We want to add a bare frame for a 3-inch FPV freestyle quadcopter. We'd make about 500 a year and sell it through hobby dealers to people who fit their own electronics. These things get flown hard and crashed, on grass and gravel. After a crash the pilot should only have to change what broke, without unstacking the boards. Screw heads shouldn't take the landings.

It has to accept what the dealers already stock. That's 76 mm propellers on 1505 motors (M2 screws on 9 to 12 mm circles, 16 mm base, about 17 g with propeller, 4.5 N of thrust each). The boards use M2 patterns of 16, 20 or 25.5 mm square: a flight stack up to 15 mm tall with its spacers, plus a video transmitter. The FPV camera is 19 mm square with M2 side screws, and its tilt should set anywhere from 10 to 40 degrees. There's also a video antenna with a 3 mm stem, an 80 g strapped battery, and a 50 g action camera on the small M3 two-finger mount (fingers for 1.8 mm gaps, 4.6 mm between centres). Count on 250 g all up. Motor wires and solder joints end up lying against the frame and the antennas sit right on it, so it mustn't short them or shade the radio.

Keep the frame under 60 g with its screws. It should fit our case insert without propellers: 165 mm long, 150 wide, 55 high. Leave at least 2 mm between a propeller and anything beside it.

**Design reasoning**

**Fitting four propellers round a 19 mm camera**

Four motors at 4.5 N lift 250 g at 18 / 0.25 = 72 m/s², about 7 g with gravity counted in. At that acceleration the 80 g battery presses with 5.8 N and the 50 g action camera with 3.6 N. The frame, motors, battery and action camera alone make up 256 g, so a craft with its boards is heavier and these loads are a little high. It also exceeds the brief's 250 g, so I need the buyer's word on whether that is a limit. Each arm is a cantilever with 4.5 N at its end. Crashes will be worse, but I have no figure for them, so I make the exposed pieces replaceable and leave crashes to testing.

The camera sets the layout. It needs a 19.2 mm bay. If the posts that carry the top of the frame stand beside it in 6.5 mm printed sleeves, they can't be closer than about 26 mm. At 13 mm from the centre line, the sleeve's inner side is at 9.75 against the bay's 9.6. The nose is then 32.5 mm wide, and the front propellers must pass it.

I take a motor diagonal of 149 mm. A square X puts each front motor 52.7 mm out and 52.7 mm forward, which leaves the propeller 0.2 mm from the camera's cheek. With the arms at 41 degrees from the cross axis, the motors stand 56.2 mm out and 48.9 mm fore and aft. The gap becomes 3.0 mm, helped by cheeks that taper 10 degrees toward the nose. Front and rear propellers still clear each other by 97.8 - 76 = 21.8 mm.

The flight stack sits in the middle. The video transmitter could go on top of it, but the length limit leaves room for a tail, and there the antenna lead is short. So the bottom plate runs back to a second set of board holes 40 mm behind the centre.

**Arms that come out under a full stack**

A one-piece lower plate with four arms has the fewest joints, but one broken arm means moving everything to a new plate. I use four separate arms between a bottom and a middle plate, each held by two M3 screws 6 and 23.5 mm from the centre. The screws go in from below into press nuts in the middle plate, so no spanner is needed under the boards.

The roots meet in a cross. Each has a notch that clears the M2 screws of the 16 and 20 mm patterns by 0.3 mm. The notch's sides are level, so the arm slides out sideways past those screws. With the 25.5 mm pattern, which is turned on its corner, the arm pulls straight out along its own line. One arm shape serves all four corners, with two turned over, so a dealer stocks one spare.

The arm is 3.5 mm thick, 6 mm wide at the waist and 9.0 mm at the outer screw. The lever to that screw is 74.5 - 23.5 = 51 mm, so the moment is 230 N·mm. The 3.2 mm hole leaves 5.8 mm of width, and 230 / (5.8 × 3.5² / 6) = 19 MPa. At the waist it is lower, about 12 MPa. The outer screw pulls with 4.5 × 74.5 / 23.5 = 14 N, which is little for an M3.

**Stiffness against short circuits**

Carbon laminate is the obvious sheet for arms and plates. It is about six times as stiff as phenolic fabric laminate, but it conducts. A chafed motor wire can short through it, and it shades an antenna mounted close to it. Phenolic does neither. At about 130 MPa it has more than six times the strength that the arm needs in flight. Glass-epoxy also insulates, but at equal weight the arm would be only 2.55 mm thick and hardly stiffer. It would be stronger, so it is the first to try for an arm that stands crashes better.

I pay for phenolic in stiffness. With the 6 mm waist taken right to the clamp, the arm gives 3 × 8000 × 21.4 / 51³ = 3.9 N/mm. The motor rises about 1.2 mm at full thrust, and with 17 g on the end the arm rings near 76 Hz. The flight controller's filters and gains must allow for that.

The bottom and middle plates are 1.5 mm thick, and the top plate 2.5 mm. At full thrust the bending across the middle is 2 × 4.5 × 56.2 = 506 N·mm. The clamped plates take it as a couple 5 mm apart, 101 N each. That is about 4 MPa in the middle plate's narrowest section.

At 500 sets a year I rout all four laminate shapes from sheet. Inside corners get radii that a 2 mm cutter can follow. The plates have a 0.2 mm chamfer on one face. The arms have none, because they are used either way up.

**The deck above**

Four turned aluminium standoffs, 3.5 mm across and 25 mm long, carry the top plate. That leaves 20 mm over the middle plate. The top plate spans 100 mm between front and rear standoffs. With the battery as a point load in the middle, and about 16 mm of mean width, a 1.5 mm plate would sag 5.8 × 100³ / (48 × 8000 × 4.5) = 3.4 mm. Over the 2.4 mm nut cover that would leave 14.2 mm, too little for a 15 mm stack. At 2.5 mm thick the plate sags 5.8 × 100³ / (48 × 8000 × 20.8) = 0.7 mm, which leaves 16.9 mm over the cover. The strap goes round the plate between the front shoulders and a pair of barbs, so above a 15 mm stack it may be at most 1.9 mm thick, less what the bottom plate's ends give under the standoffs.

**Printed fittings**

The camera cage, antenna holder and guards are nylon powder prints in PA12. They have undercuts and crossing slots, and the guards are handed. Moulds with slides make no sense for 500 sets. A soft elastomer would cushion better, but I need a plastic that holds a formed thread, keeps a snap and gives less under motor screws.

The cage and holder push down over the standoffs. Their sleeves are as long as the standoffs, so the plates hold them endwise. They are closed all round, so no wire can touch a standoff. The FPV camera tilts on its side screws in slots, held by the squeezed cheeks. Three prongs on the roof take the action camera. An M3 x 10 passes the first, forms its thread in the second and ends 0.8 mm into the third.

Each guard hooks over a horn on the arm's tip, and a stud clicks into the motor pad's centre hole. Its skid reaches 6.5 mm below the arm, while the frame's screw heads reach 3.15 mm, so the skids land first. The builder's M2 x 9 motor screws pass 3.5 mm of guard and 3.5 mm of arm and enter the motor by 2 mm. They bear on plastic, so they should only be snugged and need thread locker.

**Wiring, assembly and service**

Motor wires run along the arms under tape. The camera lead leaves through the open back of the cage, and the antenna lead enters the holder from the front. The press nuts stand 1.5 mm above the middle plate and are steel, so a bare wire or solder joint could short on them. Separate caps won't fit, because a 4 mm spacer under a 16 mm board passes the inner nuts by only 0.2 mm. So a PA12 cover, printed like the fittings and 2.4 mm thick, lies over the whole middle plate, with 0.6 mm of plastic above the nuts' pockets. It presses onto the four outer nuts. The flight stack stands on it and clamps it down, so the stack's screws must be long enough to pass it.

Assembly starts with pressing eight nuts into the middle plate and the cover onto the nuts. Arms go on the bottom plate, the middle plate on top, and the arm screws in from below. Then come the standoffs with their bottom screws, the cage and holder, the top plate with four M2 screws, and last the guards. All screws get thread locker. An arm change takes two frame screws, plus the motor with its guard and wires.

**Check against the brief**

- Mass under 60 g: not shown yet. The estimate of 58 g from the volumes is too close to the limit; to be weighed with the shields that the point on landings calls for.
- Case insert: met, at 148 mm long, 132 mm over the guards and 45.5 mm from skids to prongs, against 165, 150 and 55 mm.
- Propeller gap of 2 mm: met, 3.0 mm at the worst place, the camera's cheek.
- Full thrust: met, 19 MPa in the arm against about 130.
- Battery: met, about 7 MPa in the top plate against about 130, with the sag above.
- Action camera: met as drawn for the mount, with 1.8 mm gaps and 4.6 mm between prong centres, and for the push, about 2.5 MPa against PA12's 45 or so in the roof over the bay (3.6 × 19.2 / 4 = 17 N·mm on a section 12.9 mm wide and 1.8 mm thick). The camera's centre sits above its screw, so the grip that holds its tilt is to be tested.
- Board patterns: met, with 2.1 mm holes at 16, 20 and 25.5 mm square, both in the middle and at the tail.
- 15 mm stack: met at rest, with 17.6 mm clear over the nut cover. At full thrust 16.9 mm is left under the sagging plate, less the strap's thickness and the bottom plate's own bending, so that bending is to be worked out and the fit tested with the strap on. If it touches, the standoffs and sleeves must be longer.
- Motors: met for the screw circles, with slots from 9 to 12 mm. A 16 mm base clears the guard's lip by less than 0.1 mm, so that fit is to be tested, and a wider base needs the lip trimmed. The lip stands 1.5 mm above the pad, and the bell's rim must clear that.
- Camera tilt of 10 to 40 degrees: to be tested. At 40 degrees a 19 mm square body may reach only 6.4 mm behind its screws before it touches the floor, and the bay's rounded top corners may catch it too. Where a stocked camera catches, the floor or those corners must be cut back.
- Antenna stem: to be tested as a push fit in a printed 3.2 mm bore.
- No shorts or radio shade: met for the plates, arms and printed pieces. A shorted battery can catch fire, so the frame itself covers the metal beside the boards: the nuts and screw ends lie under the nut cover, and the standoffs in closed sleeves. The screw heads on the outer faces of the bottom and top plates are bare metal, away from the boards and motor wires, and the battery lead must be kept off them. Reception beside the rear standoffs is to be tested.
- Changing only what broke: met for the arms with all three board patterns, and for the top plate and the other printed pieces. Missed for the bottom and middle plates and the nut cover, because boards are screwed to them. A separate board tray, which the model doesn't have, would cure that for the plates at a cost in mass and height, so before release I need the buyer's answer: may these three pieces be the exception?
- Landings: met on flat ground only when gentle. The heads sit 6.5 - 3.15 = 3.35 mm higher than the skids, and the four arms bend that far on 4 × 3.9 × 3.35² / 2 = 88 N·mm, which 250 g gains in a fall of 36 mm. Missed in harder landings, and on gravel, which can still reach a screw head. Before release the heads must be shielded from both, within the roughly 2 g left in the mass limit. What has to be worked out is how a shield is held, stays open to the key and finds room beside the screws of a 16 mm board, whose heads come within about 0.6 mm of the arm screws' heads. The model doesn't have these shields yet.
- Crashes: missed so far. The phenolic arm breaks at about 30 N at the motor, well before a carbon one, and PA12 cushions less than rubber. That takes only 30² / (2 × 3.9) = 115 N·mm, or 250 g falling 47 mm onto one arm, so a stronger arm, first in glass-epoxy, has to be worked out and crash-tested before release.

design.py (build123d, millimetres) builds the pieces and their assembly, and ends with product, the parts list, where each made piece names the folder of its shop programs. Its other words: bodies: what moves as one, the first standing still; joins: how the copies of a body hold; order: each copy with the way it comes from, and how far; part_of: the larger machine; carries: the load of its use; yearly: how many are made in a year; spec: the ratings, loads, sizes and flows of such a product; tools: tool points with their payload.

FILE: design.py
import math

from build123d import *


# Layout: the nose points to -y
WHEELBASE = 149
ARM_ANGLE = 41  # from the cross axis
PLATE_T, TOP_T, ARM_T = 1.5, 2.5, 3.5  # the top plate is thicker, so that it doesn't sag onto the stack
EDGE_BREAK = 0.2
LEAD_IN = 0.3
BLEND = 0.5  # edges of the printed pieces
INNER_SCREW, OUTER_SCREW = 6, 23.5  # along the arm, from the centre
FRONT_POST_X, FRONT_POST_Y = 13, -39
REAR_POST_X, REAR_POST_Y = 7.75, 61
M2_CLEAR, M3_CLEAR = 2.2, 3.2
M2_HEAD_ROOM, M2_HEAD_RUN_OUT = 4, 17  # for the builder's motor screws: its width, and the circle that it runs out to

# Board patterns 16 x 16, 20 x 20 and 25.5 x 25.5, M2; the centre stack's largest stands on its corner
STACK_SMALL, STACK_MEDIUM, STACK_LARGE = 16, 20, 25.5
STACK_HOLE = 2.1
TAIL_STACK_Y = 40

# Outlines are corners: (x, y, radius). Plates are given by their right half or quarter.
NOSE = [(9.7, -34.8, 4.5), (9.7, -42.2, 1.2), (16, -42.2, 2.8), (16, -36, 3)]
LOBE_SIDE, LOBE_END = (24.8, 16, 1.5), (19.8, 22.2, 2)
MIDDLE_QUARTER = [(20.8, 2.8, 2.7), (15.2, 2.8, 1.2), (15.2, 6, 1.5), LOBE_SIDE, LOBE_END, (2.9, 11.2, 2), (2.9, 20.9, 2.8)]
BOTTOM_NECK = [(13, -33, 3), (13, -17.5, 2.5)]
BOTTOM_WAIST = (9.4, 0, 8)
BOTTOM_TAIL = [(9.6, 34.6, 3), (9.6, 45.5, 3), (14.9, 51.8, 2), (14.6, 54.5, 1.5), (12, 55.8, 1.5), (10.6, 64.2, 2.8), (5.4, 64.2, 2), (4.2, 60.4, 2), (0, 57.6, 3)]
TAIL_WINDOW_QUARTER = [(2.8, 3.8, 2), (4.4, 6.8, 1.5), (0, 13.4, 1.5)]
# Lightening windows between the arm roots; they also pass the heads of the largest board pattern's screws
FRONT_WINDOW = [(2.5, -9, 2), (6.5, -16.5, 2), (2.5, -21.5, 2)]
REAR_WINDOW = [(2.5, 9, 2), (9, 18, 2), (5, 20.7, 2)]
TOP_HALF_WIDTH = 10.6
TOP_SHOULDER = [(14, -33, 4), (15, -22.3, 2.5), (TOP_HALF_WIDTH, -18, 2)]
BARB_Y, BARB, BARB_R = 20, 5, 1.5  # the battery strap lies against the barbs
TOP_FORK = [(TOP_HALF_WIDTH, 64, 2.8), (4.9, 64, 2.8), (4.9, 52, 4.5)]
TOP_WINDOW_Y = 8.6  # the two windows mirror each other about this line
TOP_WINDOW = [(1.3, 2.2, 1.3), (4.6, 23.2, 4), (0, 27.8, 3)]

# Arm: x runs outward from the motor's axis, +y is the side of the crash horn
MOTOR_CIRCLES = (9, 12)  # M2 bolt circles of 11xx to 15xx motors
MOTOR_RELIEF = 4.5
ROOT_GAP = 0.1  # the roots meet in a cross
ROOT_HALF_WIDTH, ROOT_RADIUS = 6, 1.2
NOTCH_R, NOTCH_TIP_X, NOTCH_TIP_R = 1.3, 4.6, 0.6
ARM_WAIST = 6
ARM_SHANK = [(-34, ARM_WAIST / 2, 100), (-14, ARM_WAIST / 2, 22)]
PAD_SCALLOP = [(-4.2, 7.3, 2.4), (0, 4.8, 2.5)]
PAD_HORN = [(5.4, -7.8, 2.4), (8.2, -1.4, 4), (12.6, 1.8, 2), (12.6, 7.4, 1.5), (3.2, 6.6, 3)]

# Guard: as the arm, z = 0 on the arm's underside
SOLE_T, TOE_T, HEEL_T = 3.5, 1.6, 2.5  # an M2 x 9 through a lobe of the sole and the arm enters the motor's base by 2
SKID_H, LIP_T = 6.5, 1.4
GUARD_PLAY = 0.1  # round the horn
GUARD_JAW = ARM_T + GUARD_PLAY
GUARD_WALL = [(10.2, -2, 0), (14, 1, 4), (14.6, 9.4, 3), (10.2, 8.4, 0)]
GUARD_LIP = [(8.4, 6.4, 2), (7.2, 3.5, 1.5)]  # it clears a motor base of 16, and lies under a bell whose rim stands 2 or more above the pad
SOLE_HEEL, SOLE_INSTEP = (-10.2, 4.4, 2), (7.6, -3.2, 1.5)
# From the side: the heel with its lead-in, the rear lobes, the swelling between the lobes, the front lobes and the toe
SOLE_PROFILE = [(-9, 0, 0), (-11, -1, 0), (-11, -HEEL_T, 0), (-6.5, -SOLE_T, 4), (-3.4, -SOLE_T, 1.5), (-1.1, -SKID_H, 1.8),
                (1.1, -SKID_H, 1.8), (3.4, -SOLE_T, 1.5), (5.6, -SOLE_T, 2), (9.5, -TOE_T, 6), (15, -TOE_T, 0), (15, 0, 0)]
SKID_X, SKID_TOP, SKID_BOTTOM = -1.2, (17, 9.6), (13, 6.4)  # ovals, long and wide
GUARD_WAY = 20  # it slides on along the horn, at this angle to the arm
CATCH_D, CATCH_H, CATCH_RAMP = MOTOR_RELIEF - 2 * GUARD_PLAY, 0.6, 20  # nylon can't stretch over the horn, so a ramped stud clicks into the pad's centre hole

# Standoff and the printed sleeves on it
POST_D, POST_L = 3.5, 25
POST_THREAD, POST_PITCH = 2, 0.4  # M2 at both ends
POST_THREAD_DEPTH = 6  # in a hole that is drilled right through
POST_CHAMFER, POST_MOUTH = 0.2, 0.1
SLEEVE_D = 6.5
SLEEVE_PLAY, SLEEVE_MOUTH = 0.2, 0.5  # a push fit as printed, and its lead-in; the plates clamp a sleeve endwise
SLEEVE_BORE, SLEEVE_H = POST_D + SLEEVE_PLAY, POST_L

# Camera cage: origin between the front standoffs, on the bottom plate
CAGE_H = 26.5
CAGE_BACK, CAGE_FRONT = -3.6, -30
CAGE_TAPER = 10
CAGE_SHOULDER_R = 3
CAGE_PROFILE = [(-23.8, 0, 0.6), (-29.6, 13.5, 15), (-21, CAGE_H, 8)]
RUN_OUT = 0.1  # blends run out this far past the roof
BAY_W = 19.2  # for a 19 mm micro camera with M2 side screws
BAY_R = 3
FLOOR_T, ROOF_T = 1.4, 1.8
BROW_Y, BROW_R = -16.5, 4.5
FLOOR_NOTCH = (6.8, -8.3, 4)
CHEEK_POCKET = [(-1.7, 1.6, 2), (-22.7, 1.6, 1), (-27.9, 13.4, 14), (-20.5, 23.2, 7), (-1.7, 23.2, 3.5)]
POCKET_SLEEVE_D = 5.5
WEB_BACK, WEB_FRONT = 12.4, 11  # half widths over the pockets' floors
CAMERA_Y, CAMERA_Z, CAMERA_TILT = -16.7, 12.8, 20
PIVOT_SLOT, LOCK_SLOT, LOCK_RISE = 5.2, 6, 3.4  # the upper slot is for cameras with a second screw
RECESS_Y, RECESS_Z, RECESS_TILT = -14.5, 11.6, 35
RECESS_L, RECESS_W, RECESS_DEPTH = 17.5, 12.4, 0.4
PRONG_T, PRONG_PITCH = 2.8, 4.6  # the small M3 finger mount of stripped-down action cameras, not the full-size M5 one
PRONG_TOP, PRONG_BROW, PRONG_TOE = 39, -11, -15.8
PRONG_BACK_R, PRONG_FRONT_R, PRONG_EDGE = 2.5, 3.5, 0.3
PRONG_FLARE = 4.5
PRONG_Y, PRONG_Z = -7.4, 34  # the camera's pivot
PRONG_PILOT, PRONG_FLOOR = 2.5, 1  # an M3 x 10 passes the +x finger, forms its thread in the middle one and ends blind in the third

# Antenna holder: origin between the rear standoffs, on the bottom plate
BRIDGE_FRONT, BRIDGE_Z, BRIDGE_R = -1.2, 14, 2
TUBE_D, TUBE_LEAN = 7, 40
TUBE_Y, TUBE_Z, TUBE_L = 8.6, 29.2, 10.5  # its mouth, and its length down into the bridge
TUBE_BLEND = 1.2
TUBE_BORE, TUBE_BORE_L = 3.2, 20  # through tube and bridge, a push fit on an antenna stem of 3
TAIL_W, TAIL_L = 20, 20.5
TAIL_RIDGE, TAIL_SLOPE = 2.5, 45
TAIL_CREASE, TAIL_CREASE_FALL, TAIL_LEAN = 11.4, 11, 18
TAIL_END_R = 2.5
TAIL_WALL, TAIL_ARCH = 1.2, 6.3
TAIL_SLOT_Y, TAIL_SLOT_Z, TAIL_SLOT_TILT = 12.5, 4.8, 60
TAIL_SLOT_L, TAIL_SLOT_W = 5, 2.4

# Nut cover: it insulates the press nuts from the boards, which stand on it
COVER_T, COVER_SKIN = 2.4, 0.6  # the pockets leave 0.3 over the nuts for the tip of a long screw
COVER_PLAY, COVER_GRIP = 0.2, 0.1  # loose round the inner nuts, pressed onto the outer ones

# Bought hardware
NUT_D, NUT_H, NUT_MOUTH = 6.3, 1.5, 3.8  # broaching press nut M3, the type for laminates
NUT_HOLE, NUT_SHANK_L = 4.2, 1.4
NUT_SHANK_D = NUT_HOLE + 0.1  # the straight knurl's mean diameter; its crests of 4.7 cut their own splines in the plate
ARM_SCREW_D, ARM_SCREW_PITCH, ARM_SCREW_L = 3, 0.5, 8
BUTTON_HEADS = {3: (5.7, 1.65, 2), 2: (3.5, 1.1, 1.3)}  # across, high, key
POST_SCREW_L, TOP_SCREW_L = 5, 6
CAP_D, CAP_H, CAP_R, CAP_KEY = 3.5, 2, 0.6, 1.5
FLANGE_D, FLANGE_T = 4.2, 0.4

# Materials and ratings
LAMINATE = "phenolic laminate"
STANDOFF_ALLOY = "aluminium 6061-T6"
PRINT_PLASTIC = "PA12"
BATTERY_KG, ACTION_CAMERA_KG, ALL_UP_KG = 0.08, 0.05, 0.25  # estimates for a built craft
THRUST = 4.5  # newtons, about the most from each 1505 motor with a 3-inch propeller on four cells
FULL_THROTTLE = 4 * THRUST / ALL_UP_KG  # m/s2, about 7 g

# Levels and places
MOTOR_R = WHEELBASE / 2
ARM_Z = SKID_H
BOTTOM_Z = ARM_Z - PLATE_T
MIDDLE_Z = ARM_Z + ARM_T
TOP_Z = ARM_Z + POST_L
ARM_HEADINGS = [ARM_ANGLE, 180 - ARM_ANGLE, 180 + ARM_ANGLE, -ARM_ANGLE]
POSTS = [(side * x, y) for x, y in ((FRONT_POST_X, FRONT_POST_Y), (REAR_POST_X, REAR_POST_Y)) for side in (-1, 1)]
DOWN = (Align.CENTER, Align.CENTER, Align.MAX)
UP = (Align.CENTER, Align.CENTER, Align.MIN)


def polar(radius, angle):
    return radius * math.cos(math.radians(angle)), radius * math.sin(math.radians(angle))


def tan(angle):
    return math.tan(math.radians(angle))


def square(pitch, y=0):
    return [(i * pitch / 2, y + j * pitch / 2) for i, j in ((1, 1), (-1, 1), (-1, -1), (1, -1))]


CLAMP_HOLES = [polar(r, heading) for r in (INNER_SCREW, OUTER_SCREW) for heading in ARM_HEADINGS]
CENTRE_STACK = square(STACK_SMALL) + square(STACK_MEDIUM)
CORNER_STACK = [polar(STACK_LARGE / math.sqrt(2), angle) for angle in range(0, 360, 90)]
ARM_CLAMP_HOLES = [(r - MOTOR_R, 0) for r in (INNER_SCREW, OUTER_SCREW)]
MOTOR_SLOT_ANGLES = range(45, 360, 90)
TUBE_MOUTH = Plane(origin=(0, TUBE_Y, TUBE_Z), x_dir=(1, 0, 0), z_dir=(0, *polar(1, 90 - TUBE_LEAN)))
TAIL_STACK = [p for pitch in (STACK_SMALL, STACK_MEDIUM, STACK_LARGE) for p in square(pitch, TAIL_STACK_Y)]


def flip_y(corners):
    """The corners mirrored in the x axis, in reverse order."""
    return [(x, -y, r) for x, y, r in reversed(corners)]


def both_sides(half):
    """A right half completed by its mirror image."""
    return half + [(-x, y, r) for x, y, r in reversed(half) if x]


def outline(corners):
    """A polygon with each corner rounded to its radius."""
    with BuildSketch(mode=Mode.PRIVATE) as sketch:
        with BuildLine():
            Polyline([corner[:2] for corner in corners], close=True)
        make_face()
        for x, y, radius in corners:
            if radius:
                fillet(sketch.vertices().sort_by_distance((x, y, 0))[0], radius)
    face = sketch.face()
    return face if face.normal_at().Z > 0 else -face


def bottom_outline():
    return outline(both_sides(NOSE + BOTTOM_NECK + flip_y([LOBE_SIDE, LOBE_END]) + [BOTTOM_WAIST, LOBE_SIDE] + BOTTOM_TAIL))


def bottom_windows():
    tail = [(x, TAIL_STACK_Y + y, r) for x, y, r in flip_y(TAIL_WINDOW_QUARTER) + TAIL_WINDOW_QUARTER]
    return [outline(both_sides(half)) for half in (FRONT_WINDOW, REAR_WINDOW, tail)]


def middle_outline():
    return outline(both_sides(flip_y(MIDDLE_QUARTER) + MIDDLE_QUARTER))


def top_outline():
    barb = [(TOP_HALF_WIDTH, BARB_Y - BARB, BARB_R), (TOP_HALF_WIDTH + BARB, BARB_Y, BARB_R), (TOP_HALF_WIDTH, BARB_Y + BARB, BARB_R)]
    return outline(both_sides(NOSE + TOP_SHOULDER + barb + TOP_FORK))


def top_windows():
    return [outline(both_sides([(x, TOP_WINDOW_Y + way * y, r) for x, y, r in TOP_WINDOW])) for way in (1, -1)]


def on_arm(x, y, radius):
    """A corner in the frame's x and y, in the coordinates of the arm at the first heading."""
    point = Vector(x, y).rotate(Axis.Z, -ARM_ANGLE)
    return point.X - MOTOR_R, point.Y, radius


def arm_outline():
    # A notch clears the two smaller board patterns; its sides are level, so the arm slides out sideways past the screws of either
    near, far, skew = STACK_SMALL / 2 - NOTCH_R, STACK_MEDIUM / 2 + NOTCH_R, NOTCH_R * math.sqrt(2)
    notch = [(NOTCH_TIP_X, far, NOTCH_TIP_R), (far + skew, far, NOTCH_R), (near + skew, near, NOTCH_R)]
    # The pointed root's flanks lie along the frame's two centre lines
    gap, sin = ROOT_GAP / 2, math.sin(math.radians(ARM_ANGLE))
    point = [(gap, near, ROOT_RADIUS), (gap, gap, ROOT_RADIUS), (gap + ROOT_HALF_WIDTH / sin, gap, ROOT_RADIUS)]
    root = [on_arm(*corner) for corner in notch + point]
    side = ARM_SHANK + PAD_SCALLOP
    return outline(root + flip_y(side)[::-1] + PAD_HORN + side[::-1])


def motor_slots(width, circle=MOTOR_CIRCLES[1]):
    """Four radial slots from the smaller bolt circle to a larger one."""
    inner, outer = MOTOR_CIRCLES[0] / 2, circle / 2
    with BuildSketch(mode=Mode.PRIVATE) as slot:
        SlotCenterPoint(((inner + outer) / 2, 0), (outer, 0), width)
    return [slot.face().rotate(Axis.Z, angle) for angle in MOTOR_SLOT_ANGLES]


def make_bottom_plate():
    with BuildPart() as plate:
        with BuildSketch():
            add(bottom_outline())
            add(bottom_windows(), mode=Mode.SUBTRACT)
        extrude(amount=PLATE_T)
        chamfer(plate.edges().group_by(Axis.Z)[-1], EDGE_BREAK)
        with Locations(CLAMP_HOLES):
            Hole(M3_CLEAR / 2)
        with Locations(POSTS):
            Hole(M2_CLEAR / 2)
        with Locations(CENTRE_STACK + TAIL_STACK):
            Hole(STACK_HOLE / 2)
    return plate.part


def make_middle_plate():
    with BuildPart() as plate:
        with BuildSketch():
            add(middle_outline())
        extrude(amount=PLATE_T)
        chamfer(plate.edges().group_by(Axis.Z)[-1], EDGE_BREAK)
        with Locations(CLAMP_HOLES):
            Hole(NUT_HOLE / 2)
        with Locations(CENTRE_STACK + CORNER_STACK):
            Hole(STACK_HOLE / 2)
    return plate.part


def make_nut_cover():
    with BuildPart() as cover:
        with BuildSketch():
            add(middle_outline())
        extrude(amount=COVER_T)
        chamfer(cover.edges().group_by(Axis.Z)[-1], EDGE_BREAK)
        for places, width in ((CLAMP_HOLES[:4], NUT_D + COVER_PLAY), (CLAMP_HOLES[4:], NUT_D - COVER_GRIP)):
            with Locations(places):
                Cylinder(width / 2, COVER_T - COVER_SKIN, align=UP, mode=Mode.SUBTRACT)
        with Locations(CENTRE_STACK + CORNER_STACK):
            Hole(STACK_HOLE / 2)
    return cover.part


def make_top_plate():
    with BuildPart() as plate:
        with BuildSketch():
            add(top_outline())
            add(top_windows(), mode=Mode.SUBTRACT)
        extrude(amount=TOP_T)
        chamfer(plate.edges().group_by(Axis.Z)[-1], EDGE_BREAK)
        with Locations(POSTS):
            Hole(M2_CLEAR / 2)
    return plate.part


def make_arm():
    with BuildPart() as arm:
        with BuildSketch():
            add(arm_outline())
            add(motor_slots(M2_CLEAR), mode=Mode.SUBTRACT)
        extrude(amount=ARM_T)
        Hole(MOTOR_RELIEF / 2)
        with Locations(ARM_CLAMP_HOLES):
            Hole(M3_CLEAR / 2)
    return arm.part


def make_standoff():
    core = (POST_THREAD - POST_PITCH) / 2
    with BuildPart() as post:
        with BuildSketch(Plane.XZ):
            with BuildLine():
                Polyline(
                    (core, POST_L / 2),
                    (core, POST_THREAD_DEPTH),
                    (POST_THREAD / 2, POST_THREAD_DEPTH),
                    (POST_THREAD / 2, POST_MOUTH),
                    (POST_THREAD / 2 + POST_MOUTH, 0),
                    (POST_D / 2 - POST_CHAMFER, 0),
                    (POST_D / 2, POST_CHAMFER),
                    (POST_D / 2, POST_L / 2),
                    close=True,
                )
            make_face()
        revolve(axis=Axis.Z)
        mirror(about=Plane.XY.offset(POST_L / 2))
    return post.part


def sleeve_bores(x):
    """The two bores for the standoffs, with a lead-in at the lower end."""
    with BuildPart(mode=Mode.PRIVATE) as bores:
        with Locations((-x, 0), (x, 0)):
            Cylinder(SLEEVE_BORE / 2, SLEEVE_H, align=UP)
            Cone(SLEEVE_BORE / 2 + SLEEVE_MOUTH, SLEEVE_BORE / 2, SLEEVE_MOUTH, align=UP)
    return bores.part


def cage_half_width(y):
    """The cheeks run forward as tangents to the sleeves."""
    return FRONT_POST_X + SLEEVE_D / 2 / math.cos(math.radians(CAGE_TAPER)) + y * tan(CAGE_TAPER)


def camera_slots():
    """The pivot slot and the slot above it, in y and z."""
    with BuildSketch(mode=Mode.PRIVATE) as slots:
        with Locations(Location((CAMERA_Y, CAMERA_Z), -CAMERA_TILT)):
            with Locations((0, (M2_CLEAR - PIVOT_SLOT) / 2)):
                SlotOverall(PIVOT_SLOT, M2_CLEAR, rotation=90)
            with Locations((0, LOCK_RISE)):
                SlotOverall(LOCK_SLOT, M2_CLEAR)
    return slots.sketch


def on_cheek(edge):
    """Whether an edge lies in the outer face of a cheek."""
    return all(math.isclose(abs((edge @ t).X), cage_half_width((edge @ t).Y), abs_tol=0.01) for t in (0, 0.5, 1))


def cheek_pocket():
    """The room sunk into the right cheek; it leaves a web for the camera and a thin sleeve."""
    wide = FRONT_POST_X + SLEEVE_D
    with BuildPart(mode=Mode.PRIVATE) as beside_web:
        with BuildSketch():
            add(outline([(WEB_BACK, 0, 0), (WEB_FRONT, CAGE_FRONT, 0), (wide, CAGE_FRONT, 0), (wide, 0, 0)]))
            with Locations((FRONT_POST_X, 0)):
                Circle(POCKET_SLEEVE_D / 2, mode=Mode.SUBTRACT)
        extrude(amount=CAGE_H)
    with BuildPart(mode=Mode.PRIVATE) as pocket:
        with BuildSketch(Plane.YZ.offset(wide)):
            with Locations((RECESS_Y, RECESS_Z)):
                Ellipse(RECESS_L / 2, RECESS_W / 2, rotation=-RECESS_TILT)
        extrude(amount=-wide)
        web = Plane(origin=(WEB_BACK - RECESS_DEPTH, 0, 0), z_dir=(-CAGE_FRONT, WEB_FRONT - WEB_BACK, 0))
        split(bisect_by=web)
        add(beside_web.part)
        with BuildSketch(Plane.YZ):
            add(outline(CHEEK_POCKET))
        extrude(amount=wide, mode=Mode.INTERSECT)
    return pocket.part


def prongs():
    """Three flat-topped fingers for the action camera; the outer two flare into the roof."""
    half = PRONG_PITCH + PRONG_T / 2
    foot, root = CAGE_H - ROOF_T / 2, CAGE_H - RUN_OUT
    with BuildPart(mode=Mode.PRIVATE) as fingers:
        with BuildSketch(Plane.YZ):
            add(outline([(PRONG_TOE, foot, 0), (CAGE_BACK, foot, 0), (CAGE_BACK, PRONG_TOP, PRONG_BACK_R), (PRONG_BROW, PRONG_TOP, PRONG_FRONT_R)]))
        extrude(amount=half + PRONG_FLARE, both=True)
        with BuildSketch(Plane.XZ):
            for x, width in ((half + PRONG_FLARE, 2 * PRONG_FLARE), (PRONG_PITCH / 2, PRONG_PITCH - PRONG_T)):
                with Locations((-x, root + CAGE_H / 2), (x, root + CAGE_H / 2)):
                    SlotOverall(CAGE_H, width, rotation=90)
        extrude(amount=-CAGE_FRONT, mode=Mode.SUBTRACT)
        fillet(fingers.edges().filter_by(GeomType.CIRCLE).filter_by_position(Axis.Z, PRONG_Z, PRONG_TOP), PRONG_EDGE)
        with Locations(Plane.YZ.offset(half) * Pos(PRONG_Y, PRONG_Z)):
            Cylinder(M3_CLEAR / 2, PRONG_PITCH, align=DOWN, mode=Mode.SUBTRACT)
            Cylinder(PRONG_PILOT / 2, 2 * half - PRONG_FLOOR, align=DOWN, mode=Mode.SUBTRACT)
    return fingers.part


def make_camera_cage():
    wide = FRONT_POST_X + SLEEVE_D
    bay_back, bay_brow, bay_front = [(BAY_W / 2, y) for y in (CAGE_BACK, BROW_Y, CAGE_FRONT)]
    with BuildPart() as cage:
        # Hood
        for y in (CAGE_BACK, CAGE_FRONT):
            with BuildSketch(Plane.XZ.offset(-y)):
                add(outline(both_sides([(cage_half_width(y), 0, 0), (cage_half_width(y), CAGE_H + RUN_OUT, CAGE_SHOULDER_R)])))
        loft(ruled=True)
        with BuildSketch(Plane.YZ):
            add(outline([(0, 0, 0), *CAGE_PROFILE, (0, CAGE_H, 0)]))
        extrude(amount=wide, both=True, mode=Mode.INTERSECT)
        fillet([edge for edge in cage.edges() if on_cheek(edge) and (edge @ 0.5).Y < BROW_Y], BLEND)
        # Sleeves
        with BuildSketch():
            touch = polar(SLEEVE_D / 2, -CAGE_TAPER)
            add(outline([(FRONT_POST_X - SLEEVE_D / 2, 0, 0), (*bay_back, 0), (cage_half_width(CAGE_BACK), CAGE_BACK, 0), (FRONT_POST_X + touch[0], touch[1], 0)]))
            with Locations((FRONT_POST_X, 0)):
                Circle(SLEEVE_D / 2)
            mirror(about=Plane.YZ)
        extrude(amount=SLEEVE_H)
        # Camera bay, open to the front, above the lens and behind the floor
        with BuildSketch(Plane.XZ.offset(-CAGE_BACK)):
            add(outline(both_sides([(BAY_W / 2, FLOOR_T, 0), (BAY_W / 2, CAGE_H - ROOF_T, BAY_R)])))
        extrude(amount=CAGE_BACK - CAGE_FRONT, mode=Mode.SUBTRACT)
        with BuildSketch(Plane.XY.offset(CAMERA_Z)):
            add(outline(both_sides([(*bay_front, 0), (*bay_brow, BROW_R)])))
        extrude(amount=CAGE_H, mode=Mode.SUBTRACT)
        fillet([edge for edge in cage.edges().filter_by(GeomType.CIRCLE) if (edge @ 0.5).Y < BROW_Y - BROW_R and math.isclose(abs((edge @ 0.5).X), BAY_W / 2)], BLEND)
        with BuildSketch():
            add(outline(both_sides([FLOOR_NOTCH, (*bay_back, 0)])))
        extrude(amount=2 * FLOOR_T, mode=Mode.SUBTRACT)
        # Cheeks
        pocket = cheek_pocket()
        add([pocket, pocket.mirror(Plane.YZ)], mode=Mode.SUBTRACT)
        fillet([edge for edge in cage.edges(Select.LAST) if on_cheek(edge) and edge.length > CAGE_H / 2 and edge.geom_type == GeomType.ELLIPSE], BLEND)
        with BuildSketch(Plane.YZ):
            add(camera_slots())
        extrude(amount=wide, both=True, mode=Mode.SUBTRACT)
        add(prongs())
        add(sleeve_bores(FRONT_POST_X), mode=Mode.SUBTRACT)
    return cage.part


def tail_wedge(profile, half_width):
    """A side profile between upright flanks that lean in above a falling crease."""
    rise = SLEEVE_H - TAIL_CREASE / 2
    with BuildPart(mode=Mode.PRIVATE) as wedge:
        with BuildSketch(Plane.YZ):
            add(outline(profile))
        extrude(amount=half_width, both=True)
        with BuildSketch(Plane.XZ):
            add(outline(both_sides([(half_width, 0, 0), (half_width, TAIL_CREASE, TAIL_END_R), (half_width - rise * tan(TAIL_LEAN), TAIL_CREASE + rise, 0)])))
        extrude(amount=2 * TAIL_L, dir=(0, 1, -tan(TAIL_CREASE_FALL)), mode=Mode.INTERSECT)
    return wedge.part


def tail_room():
    """The hollow under the tail's roof, open downward and under the bridge."""
    ceiling = SLEEVE_H + TAIL_RIDGE * tan(TAIL_SLOPE) - TAIL_WALL / math.cos(math.radians(TAIL_SLOPE))
    bridge = [(-BRIDGE_FRONT, ceiling + BRIDGE_FRONT * tan(TAIL_SLOPE), 0), (-BRIDGE_FRONT, BRIDGE_Z, 0), (0, BRIDGE_Z, 0)]
    return tail_wedge([(0, 0, 0), (TAIL_L, 0, 0), (TAIL_L, TAIL_ARCH, 0), ((ceiling - TAIL_ARCH) / tan(TAIL_SLOPE), TAIL_ARCH, 0), *bridge], TAIL_W / 2 - TAIL_WALL)


def make_antenna_holder():
    eave = SLEEVE_H - (TAIL_L - TAIL_RIDGE) * tan(TAIL_SLOPE)
    with BuildPart() as holder:
        # Tail, bridge and antenna tube
        add(tail_wedge([(0, 0, 0), (TAIL_L, 0, TAIL_END_R), (TAIL_L, eave, TAIL_END_R), (TAIL_RIDGE, SLEEVE_H, TAIL_END_R), (BRIDGE_FRONT + BRIDGE_R, SLEEVE_H, 0), (0, BRIDGE_Z, 0)], TAIL_W / 2))
        with BuildSketch(Plane.YZ):
            add(outline([(BRIDGE_FRONT, BRIDGE_Z, 0), (-BRIDGE_FRONT, BRIDGE_Z, 0), (-BRIDGE_FRONT, SLEEVE_H, 0), (BRIDGE_FRONT, SLEEVE_H, BRIDGE_R)]))
        extrude(amount=REAR_POST_X, both=True)
        with Locations(TUBE_MOUTH):
            Cylinder(TUBE_D / 2, TUBE_L, align=DOWN)
        fillet(holder.edges(Select.NEW), TUBE_BLEND)
        # Hollow, the antenna's bore and the cross slot
        add(tail_room(), mode=Mode.SUBTRACT)
        with Locations(TUBE_MOUTH):
            CounterSinkHole(TUBE_BORE / 2, TUBE_BORE / 2 + BLEND, TUBE_BORE_L, 90)
        with BuildSketch(Plane.YZ):
            with Locations((TAIL_SLOT_Y, TAIL_SLOT_Z)):
                SlotOverall(TAIL_SLOT_L, TAIL_SLOT_W, rotation=TAIL_SLOT_TILT)
        extrude(amount=TAIL_W, both=True, mode=Mode.SUBTRACT)
        # Sleeves, closed all round to insulate the standoffs
        with Locations((-REAR_POST_X, 0), (REAR_POST_X, 0)):
            Cylinder(SLEEVE_D / 2, SLEEVE_H, align=UP)
        add(sleeve_bores(REAR_POST_X), mode=Mode.SUBTRACT)
    return holder.part


def guard_sole():
    """The thick sole, lobed like the motor pad; between the lobes it swells into an oval skid."""
    side = [SOLE_HEEL, *PAD_SCALLOP]
    with BuildPart(mode=Mode.PRIVATE) as sole:
        with BuildSketch():
            add(outline(flip_y(side)[::-1] + [PAD_HORN[0], SOLE_INSTEP, *GUARD_WALL, PAD_HORN[-1]] + side[::-1]))
        extrude(amount=-SKID_H)
        with BuildSketch(Plane.XZ):
            add(outline(SOLE_PROFILE))
        extrude(amount=sole.part.bounding_box().size.Y, both=True, mode=Mode.INTERSECT)
        for z, (length, width) in ((-TOE_T, SKID_TOP), (-SKID_H, SKID_BOTTOM)):
            with BuildSketch(Plane.XY.offset(z)):
                with Locations((SKID_X, 0)):
                    Ellipse(length / 2, width / 2)
        loft(ruled=True)
        # Slots for the motor screws, and room for their heads
        with BuildSketch():
            add(motor_slots(M2_CLEAR))
        extrude(amount=-SKID_H, mode=Mode.SUBTRACT)
        with BuildSketch(Plane.XY.offset(-SOLE_T)):
            add(motor_slots(M2_HEAD_ROOM, M2_HEAD_RUN_OUT))
        extrude(amount=-SKID_H, mode=Mode.SUBTRACT)
    return sole.part


def make_guard_a():
    with BuildPart() as guard:
        # Lip over the horn, with a lead-in
        with BuildSketch(Plane.XY.offset(GUARD_JAW)):
            add(outline(GUARD_WALL + GUARD_LIP))
        extrude(amount=LIP_T)
        chamfer(guard.edges().group_by(Axis.Z)[0], LEAD_IN)
        fillet(guard.edges().group_by(Axis.Z)[-1], BLEND)
        # Wall round the horn
        with BuildSketch(mode=Mode.PRIVATE) as horn:
            add(arm_outline())
            offset(amount=GUARD_PLAY)
        with BuildSketch():
            add(outline(GUARD_WALL))
            add(horn.sketch, mode=Mode.SUBTRACT)
        extrude(amount=GUARD_JAW + LEAD_IN)
        add(guard_sole())
        # Catch: its ramp leads as the guard slides on; pulling the heel down frees it
        with BuildPart():
            Cylinder(CATCH_D / 2, CATCH_H, align=UP)
            crest = Location((0, 0, CATCH_H), (0, 0, GUARD_WAY)) * Rotation(0, -CATCH_RAMP, 0)
            split(bisect_by=Plane(crest), keep=Keep.BOTTOM)
    return guard.part


def make_guard_b():
    with BuildPart() as guard:
        add(make_guard_a())
        mirror(about=Plane.XZ, mode=Mode.REPLACE)
    return guard.part


def make_press_nut():
    with BuildPart() as nut:
        Cylinder(NUT_D / 2, NUT_H, align=UP)
        fillet(nut.edges().group_by(Axis.Z)[-1], LEAD_IN)
        Cylinder(NUT_SHANK_D / 2, NUT_SHANK_L, align=DOWN)
        chamfer(nut.edges().group_by(Axis.Z)[0], LEAD_IN)
        with Locations((0, 0, NUT_H)):
            CounterSinkHole(ARM_SCREW_D / 2, NUT_MOUTH / 2, counter_sink_angle=90)
    return nut.part


def button_screw(d, length):
    head_d, head_h, key = BUTTON_HEADS[d]
    land = d / 10
    with BuildPart() as screw:
        with BuildSketch(Plane.XZ):
            with BuildLine():
                shank = Polyline((key * 0.65, head_h), (0, head_h), (0, -length), (d / 2 - land, -length), (d / 2, land - length), (d / 2, 0), (head_d / 2, 0), (head_d / 2, land))
                RadiusArc(shank @ 1, shank @ 0, -head_d * 0.6)
            make_face()
        revolve(axis=Axis.Z)
        with BuildSketch(Plane.XY.offset(head_h)):
            RegularPolygon(key / 2, 6, major_radius=False)
        extrude(amount=-key * 0.55, mode=Mode.SUBTRACT)
    return screw.part


def make_arm_screw():
    return button_screw(ARM_SCREW_D, ARM_SCREW_L)


def make_bottom_screw():
    return button_screw(POST_THREAD, POST_SCREW_L)


def make_top_screw():
    with BuildPart() as screw:
        Cylinder(CAP_D / 2, CAP_H, align=UP)
        fillet(screw.edges().group_by(Axis.Z)[-1], CAP_R)
        Cylinder(FLANGE_D / 2, FLANGE_T, align=UP)
        Cylinder(POST_THREAD / 2, TOP_SCREW_L, align=DOWN)
        chamfer(screw.edges().group_by(Axis.Z)[0], POST_CHAMFER)
        with BuildSketch(Plane.XY.offset(CAP_H)):
            RegularPolygon(CAP_KEY / 2, 6, major_radius=False)
        extrude(amount=-CAP_KEY * 0.75, mode=Mode.SUBTRACT)
    return screw.part


def motor_place(heading):
    return Location((*polar(MOTOR_R, heading), ARM_Z), (0, 0, heading))


if __name__ == "__main__":
    arm, standoff, nut = make_arm(), make_standoff(), make_press_nut()
    guard_a, guard_b = make_guard_a(), make_guard_b()
    arm_screw, bottom_screw, top_screw = make_arm_screw(), make_bottom_screw(), make_top_screw()
    turned_over = Location((0, 0, ARM_T), (180, 0, 0))
    assembly = Compound(children=[
        Location((0, 0, BOTTOM_Z)) * make_bottom_plate(),  # Bottom plate-1
        *[motor_place(heading) * arm for heading in ARM_HEADINGS[0::2]],  # Arm
        *[motor_place(heading) * turned_over * arm for heading in ARM_HEADINGS[1::2]],  # Arm
        Location((0, 0, MIDDLE_Z)) * make_middle_plate(),  # Middle plate-1
        *[Location((x, y, MIDDLE_Z + PLATE_T)) * nut for x, y in CLAMP_HOLES],  # Press nut
        Location((0, 0, MIDDLE_Z + PLATE_T)) * make_nut_cover(),  # Nut cover-1
        *[Location((x, y, BOTTOM_Z), (180, 0, 0)) * arm_screw for x, y in CLAMP_HOLES],  # Arm screw
        *[Location((x, y, ARM_Z)) * standoff for x, y in POSTS],  # Standoff
        *[Location((x, y, BOTTOM_Z), (180, 0, 0)) * bottom_screw for x, y in POSTS],  # Bottom screw
        Location((0, FRONT_POST_Y, ARM_Z)) * make_camera_cage(),  # Camera cage-1
        Location((0, REAR_POST_Y, ARM_Z)) * make_antenna_holder(),  # Antenna holder-1
        Location((0, 0, TOP_Z)) * make_top_plate(),  # Top plate-1
        *[Location((x, y, TOP_Z + TOP_T)) * top_screw for x, y in POSTS],  # Top screw
        *[motor_place(heading) * guard_a for heading in ARM_HEADINGS[0::2]],  # Guard A
        *[motor_place(heading) * guard_b for heading in ARM_HEADINGS[1::2]],  # Guard B
    ])

ROUTED = {"material": LAMINATE, "finish": "#3c3c3f plastic"}
PRINTED = {"material": PRINT_PLASTIC, "finish": "#ffa50f plastic"}
M2_SCREW = {"material": "steel", "finish": "blackened steel", "threads": [{"male": True, "d": POST_THREAD, "pitch": POST_PITCH, "from": [0, 0, 0], "to": [0, 0, -POST_SCREW_L]}]}


def copies(name, first, last):
    return [f"{name}-{k}" for k in range(first, last + 1)]


ARMS = list(zip(copies("Arm", 1, 4), ARM_HEADINGS[0::2] + ARM_HEADINGS[1::2]))
GUARDS = [("Guard A-1", "Arm-1", ARM_HEADINGS[0] + GUARD_WAY), ("Guard A-2", "Arm-2", ARM_HEADINGS[2] + GUARD_WAY),
          ("Guard B-1", "Arm-3", ARM_HEADINGS[1] - GUARD_WAY), ("Guard B-2", "Arm-4", ARM_HEADINGS[3] - GUARD_WAY)]

product = {
    "name": "3-inch FPV quadcopter frame",
    "yearly": 500,
    "part_of": "3-inch FPV quadcopter",
    "pieces": {
        "Bottom plate": {"folder": "bottom_plate", **ROUTED},
        "Middle plate": {"folder": "middle_plate", **ROUTED},
        "Top plate": {"folder": "top_plate", **ROUTED},
        "Arm": {"folder": "arm", **ROUTED},
        "Standoff": {"folder": "standoff", "material": STANDOFF_ALLOY, "finish": "black anodised"},
        "Camera cage": {"folder": "camera_cage", **PRINTED},
        "Antenna holder": {"folder": "antenna_holder", **PRINTED},
        "Nut cover": {"folder": "nut_cover", **PRINTED},
        "Guard A": {"folder": "guard_a", **PRINTED},
        "Guard B": {"folder": "guard_b", **PRINTED},
        "Press nut": {"bought": "knurled broaching press nut M3 for 1.5 laminate", "material": "steel", "finish": "zinc steel",
                      "threads": [{"male": False, "d": ARM_SCREW_D, "pitch": ARM_SCREW_PITCH, "from": [0, 0, NUT_H], "to": [0, 0, -NUT_SHANK_L]}]},
        "Arm screw": {"bought": f"ISO7380 M{ARM_SCREW_D}x{ARM_SCREW_L}", "finish": "blackened steel"},
        "Bottom screw": {"bought": f"button head socket screw M{POST_THREAD} x {POST_SCREW_L}", **M2_SCREW},
        "Top screw": {"bought": f"flanged socket cap screw M{POST_THREAD} x {TOP_SCREW_L}", **M2_SCREW,
                      "threads": [{"male": True, "d": POST_THREAD, "pitch": POST_PITCH, "from": [0, 0, 0], "to": [0, 0, -TOP_SCREW_L]}]},
    },
    # Sold bare: motors, propellers, boards, camera and battery are the builder's, so there is no joint, drive or cable.
    "bodies": {"frame": ["Bottom plate-1"]},
    "joins": [
        *[[nut, "Middle plate-1", "press"] for nut in copies("Press nut", 1, 8)],
        # The cover grips the four outer nuts until the builder's board screws clamp it
        *[["Nut cover-1", nut, "press"] for nut in copies("Press nut", 5, 8)],
        # The catch keeps the horn in the guard's socket until the builder's motor screws clamp the sole
        *[[guard, arm, "snap"] for guard, arm, _ in GUARDS],
    ],
    "order": [
        {"put": ["Bottom plate-1"]},
        *[{"put": [arm], "from": [0, 0, 1], "travel": 10} for arm in copies("Arm", 1, 4)],
        {"group": "clamp", "steps": [{"put": ["Middle plate-1"]}, {"put": copies("Press nut", 1, 8), "from": [0, 0, 1], "travel": 5},
                                     {"put": ["Nut cover-1"], "from": [0, 0, 1], "travel": 5}]},
        {"put": ["@clamp"], "from": [0, 0, 1], "travel": 10},
        {"put": copies("Arm screw", 1, 4), "from": [0, 0, -1], "travel": 12},
        {"put": copies("Arm screw", 5, 8), "from": [0, 0, -1], "travel": 12},
        {"put": copies("Standoff", 1, 4), "from": [0, 0, 1], "travel": 10},
        {"put": copies("Bottom screw", 1, 4), "from": [0, 0, -1], "travel": 10},
        {"put": ["Camera cage-1"], "from": [0, 0, 1], "travel": 30},
        {"put": ["Antenna holder-1"], "from": [0, 0, 1], "travel": 30},
        {"put": ["Top plate-1"], "from": [0, 0, 1], "travel": 20},
        {"put": copies("Top screw", 1, 4), "from": [0, 0, 1], "travel": 20},
        *[{"put": [guard], "from": [*polar(1, way), 0], "travel": 28} for guard, _, way in GUARDS],
    ],
    # The battery is strapped on the top plate, and the action camera bolted to the prongs
    "tools": [{"on": "Top plate-1", "at": [0, TOP_WINDOW_Y, TOP_Z + TOP_T], "payload_kg": BATTERY_KG},
              {"on": "Camera cage-1", "at": [0, FRONT_POST_Y + PRONG_Y, ARM_Z + PRONG_Z], "payload_kg": ACTION_CAMERA_KG}],
    "carries": [{"on": ["Top plate-1"], "newtons": BATTERY_KG * FULL_THROTTLE}, {"on": ["Camera cage-1"], "newtons": ACTION_CAMERA_KG * FULL_THROTTLE}],
    "spec": {
        "grams": 58,
        "loads": [{"on": arm, "newtons": THRUST, "way": [0, 0, 1], "at": [*polar(MOTOR_R, heading), MIDDLE_Z]} for arm, heading in ARMS],
        "mates": [["Middle plate-1", f"holes {STACK_MEDIUM}"], ["Bottom plate-1", f"holes {STACK_LARGE}"]],
    },
}
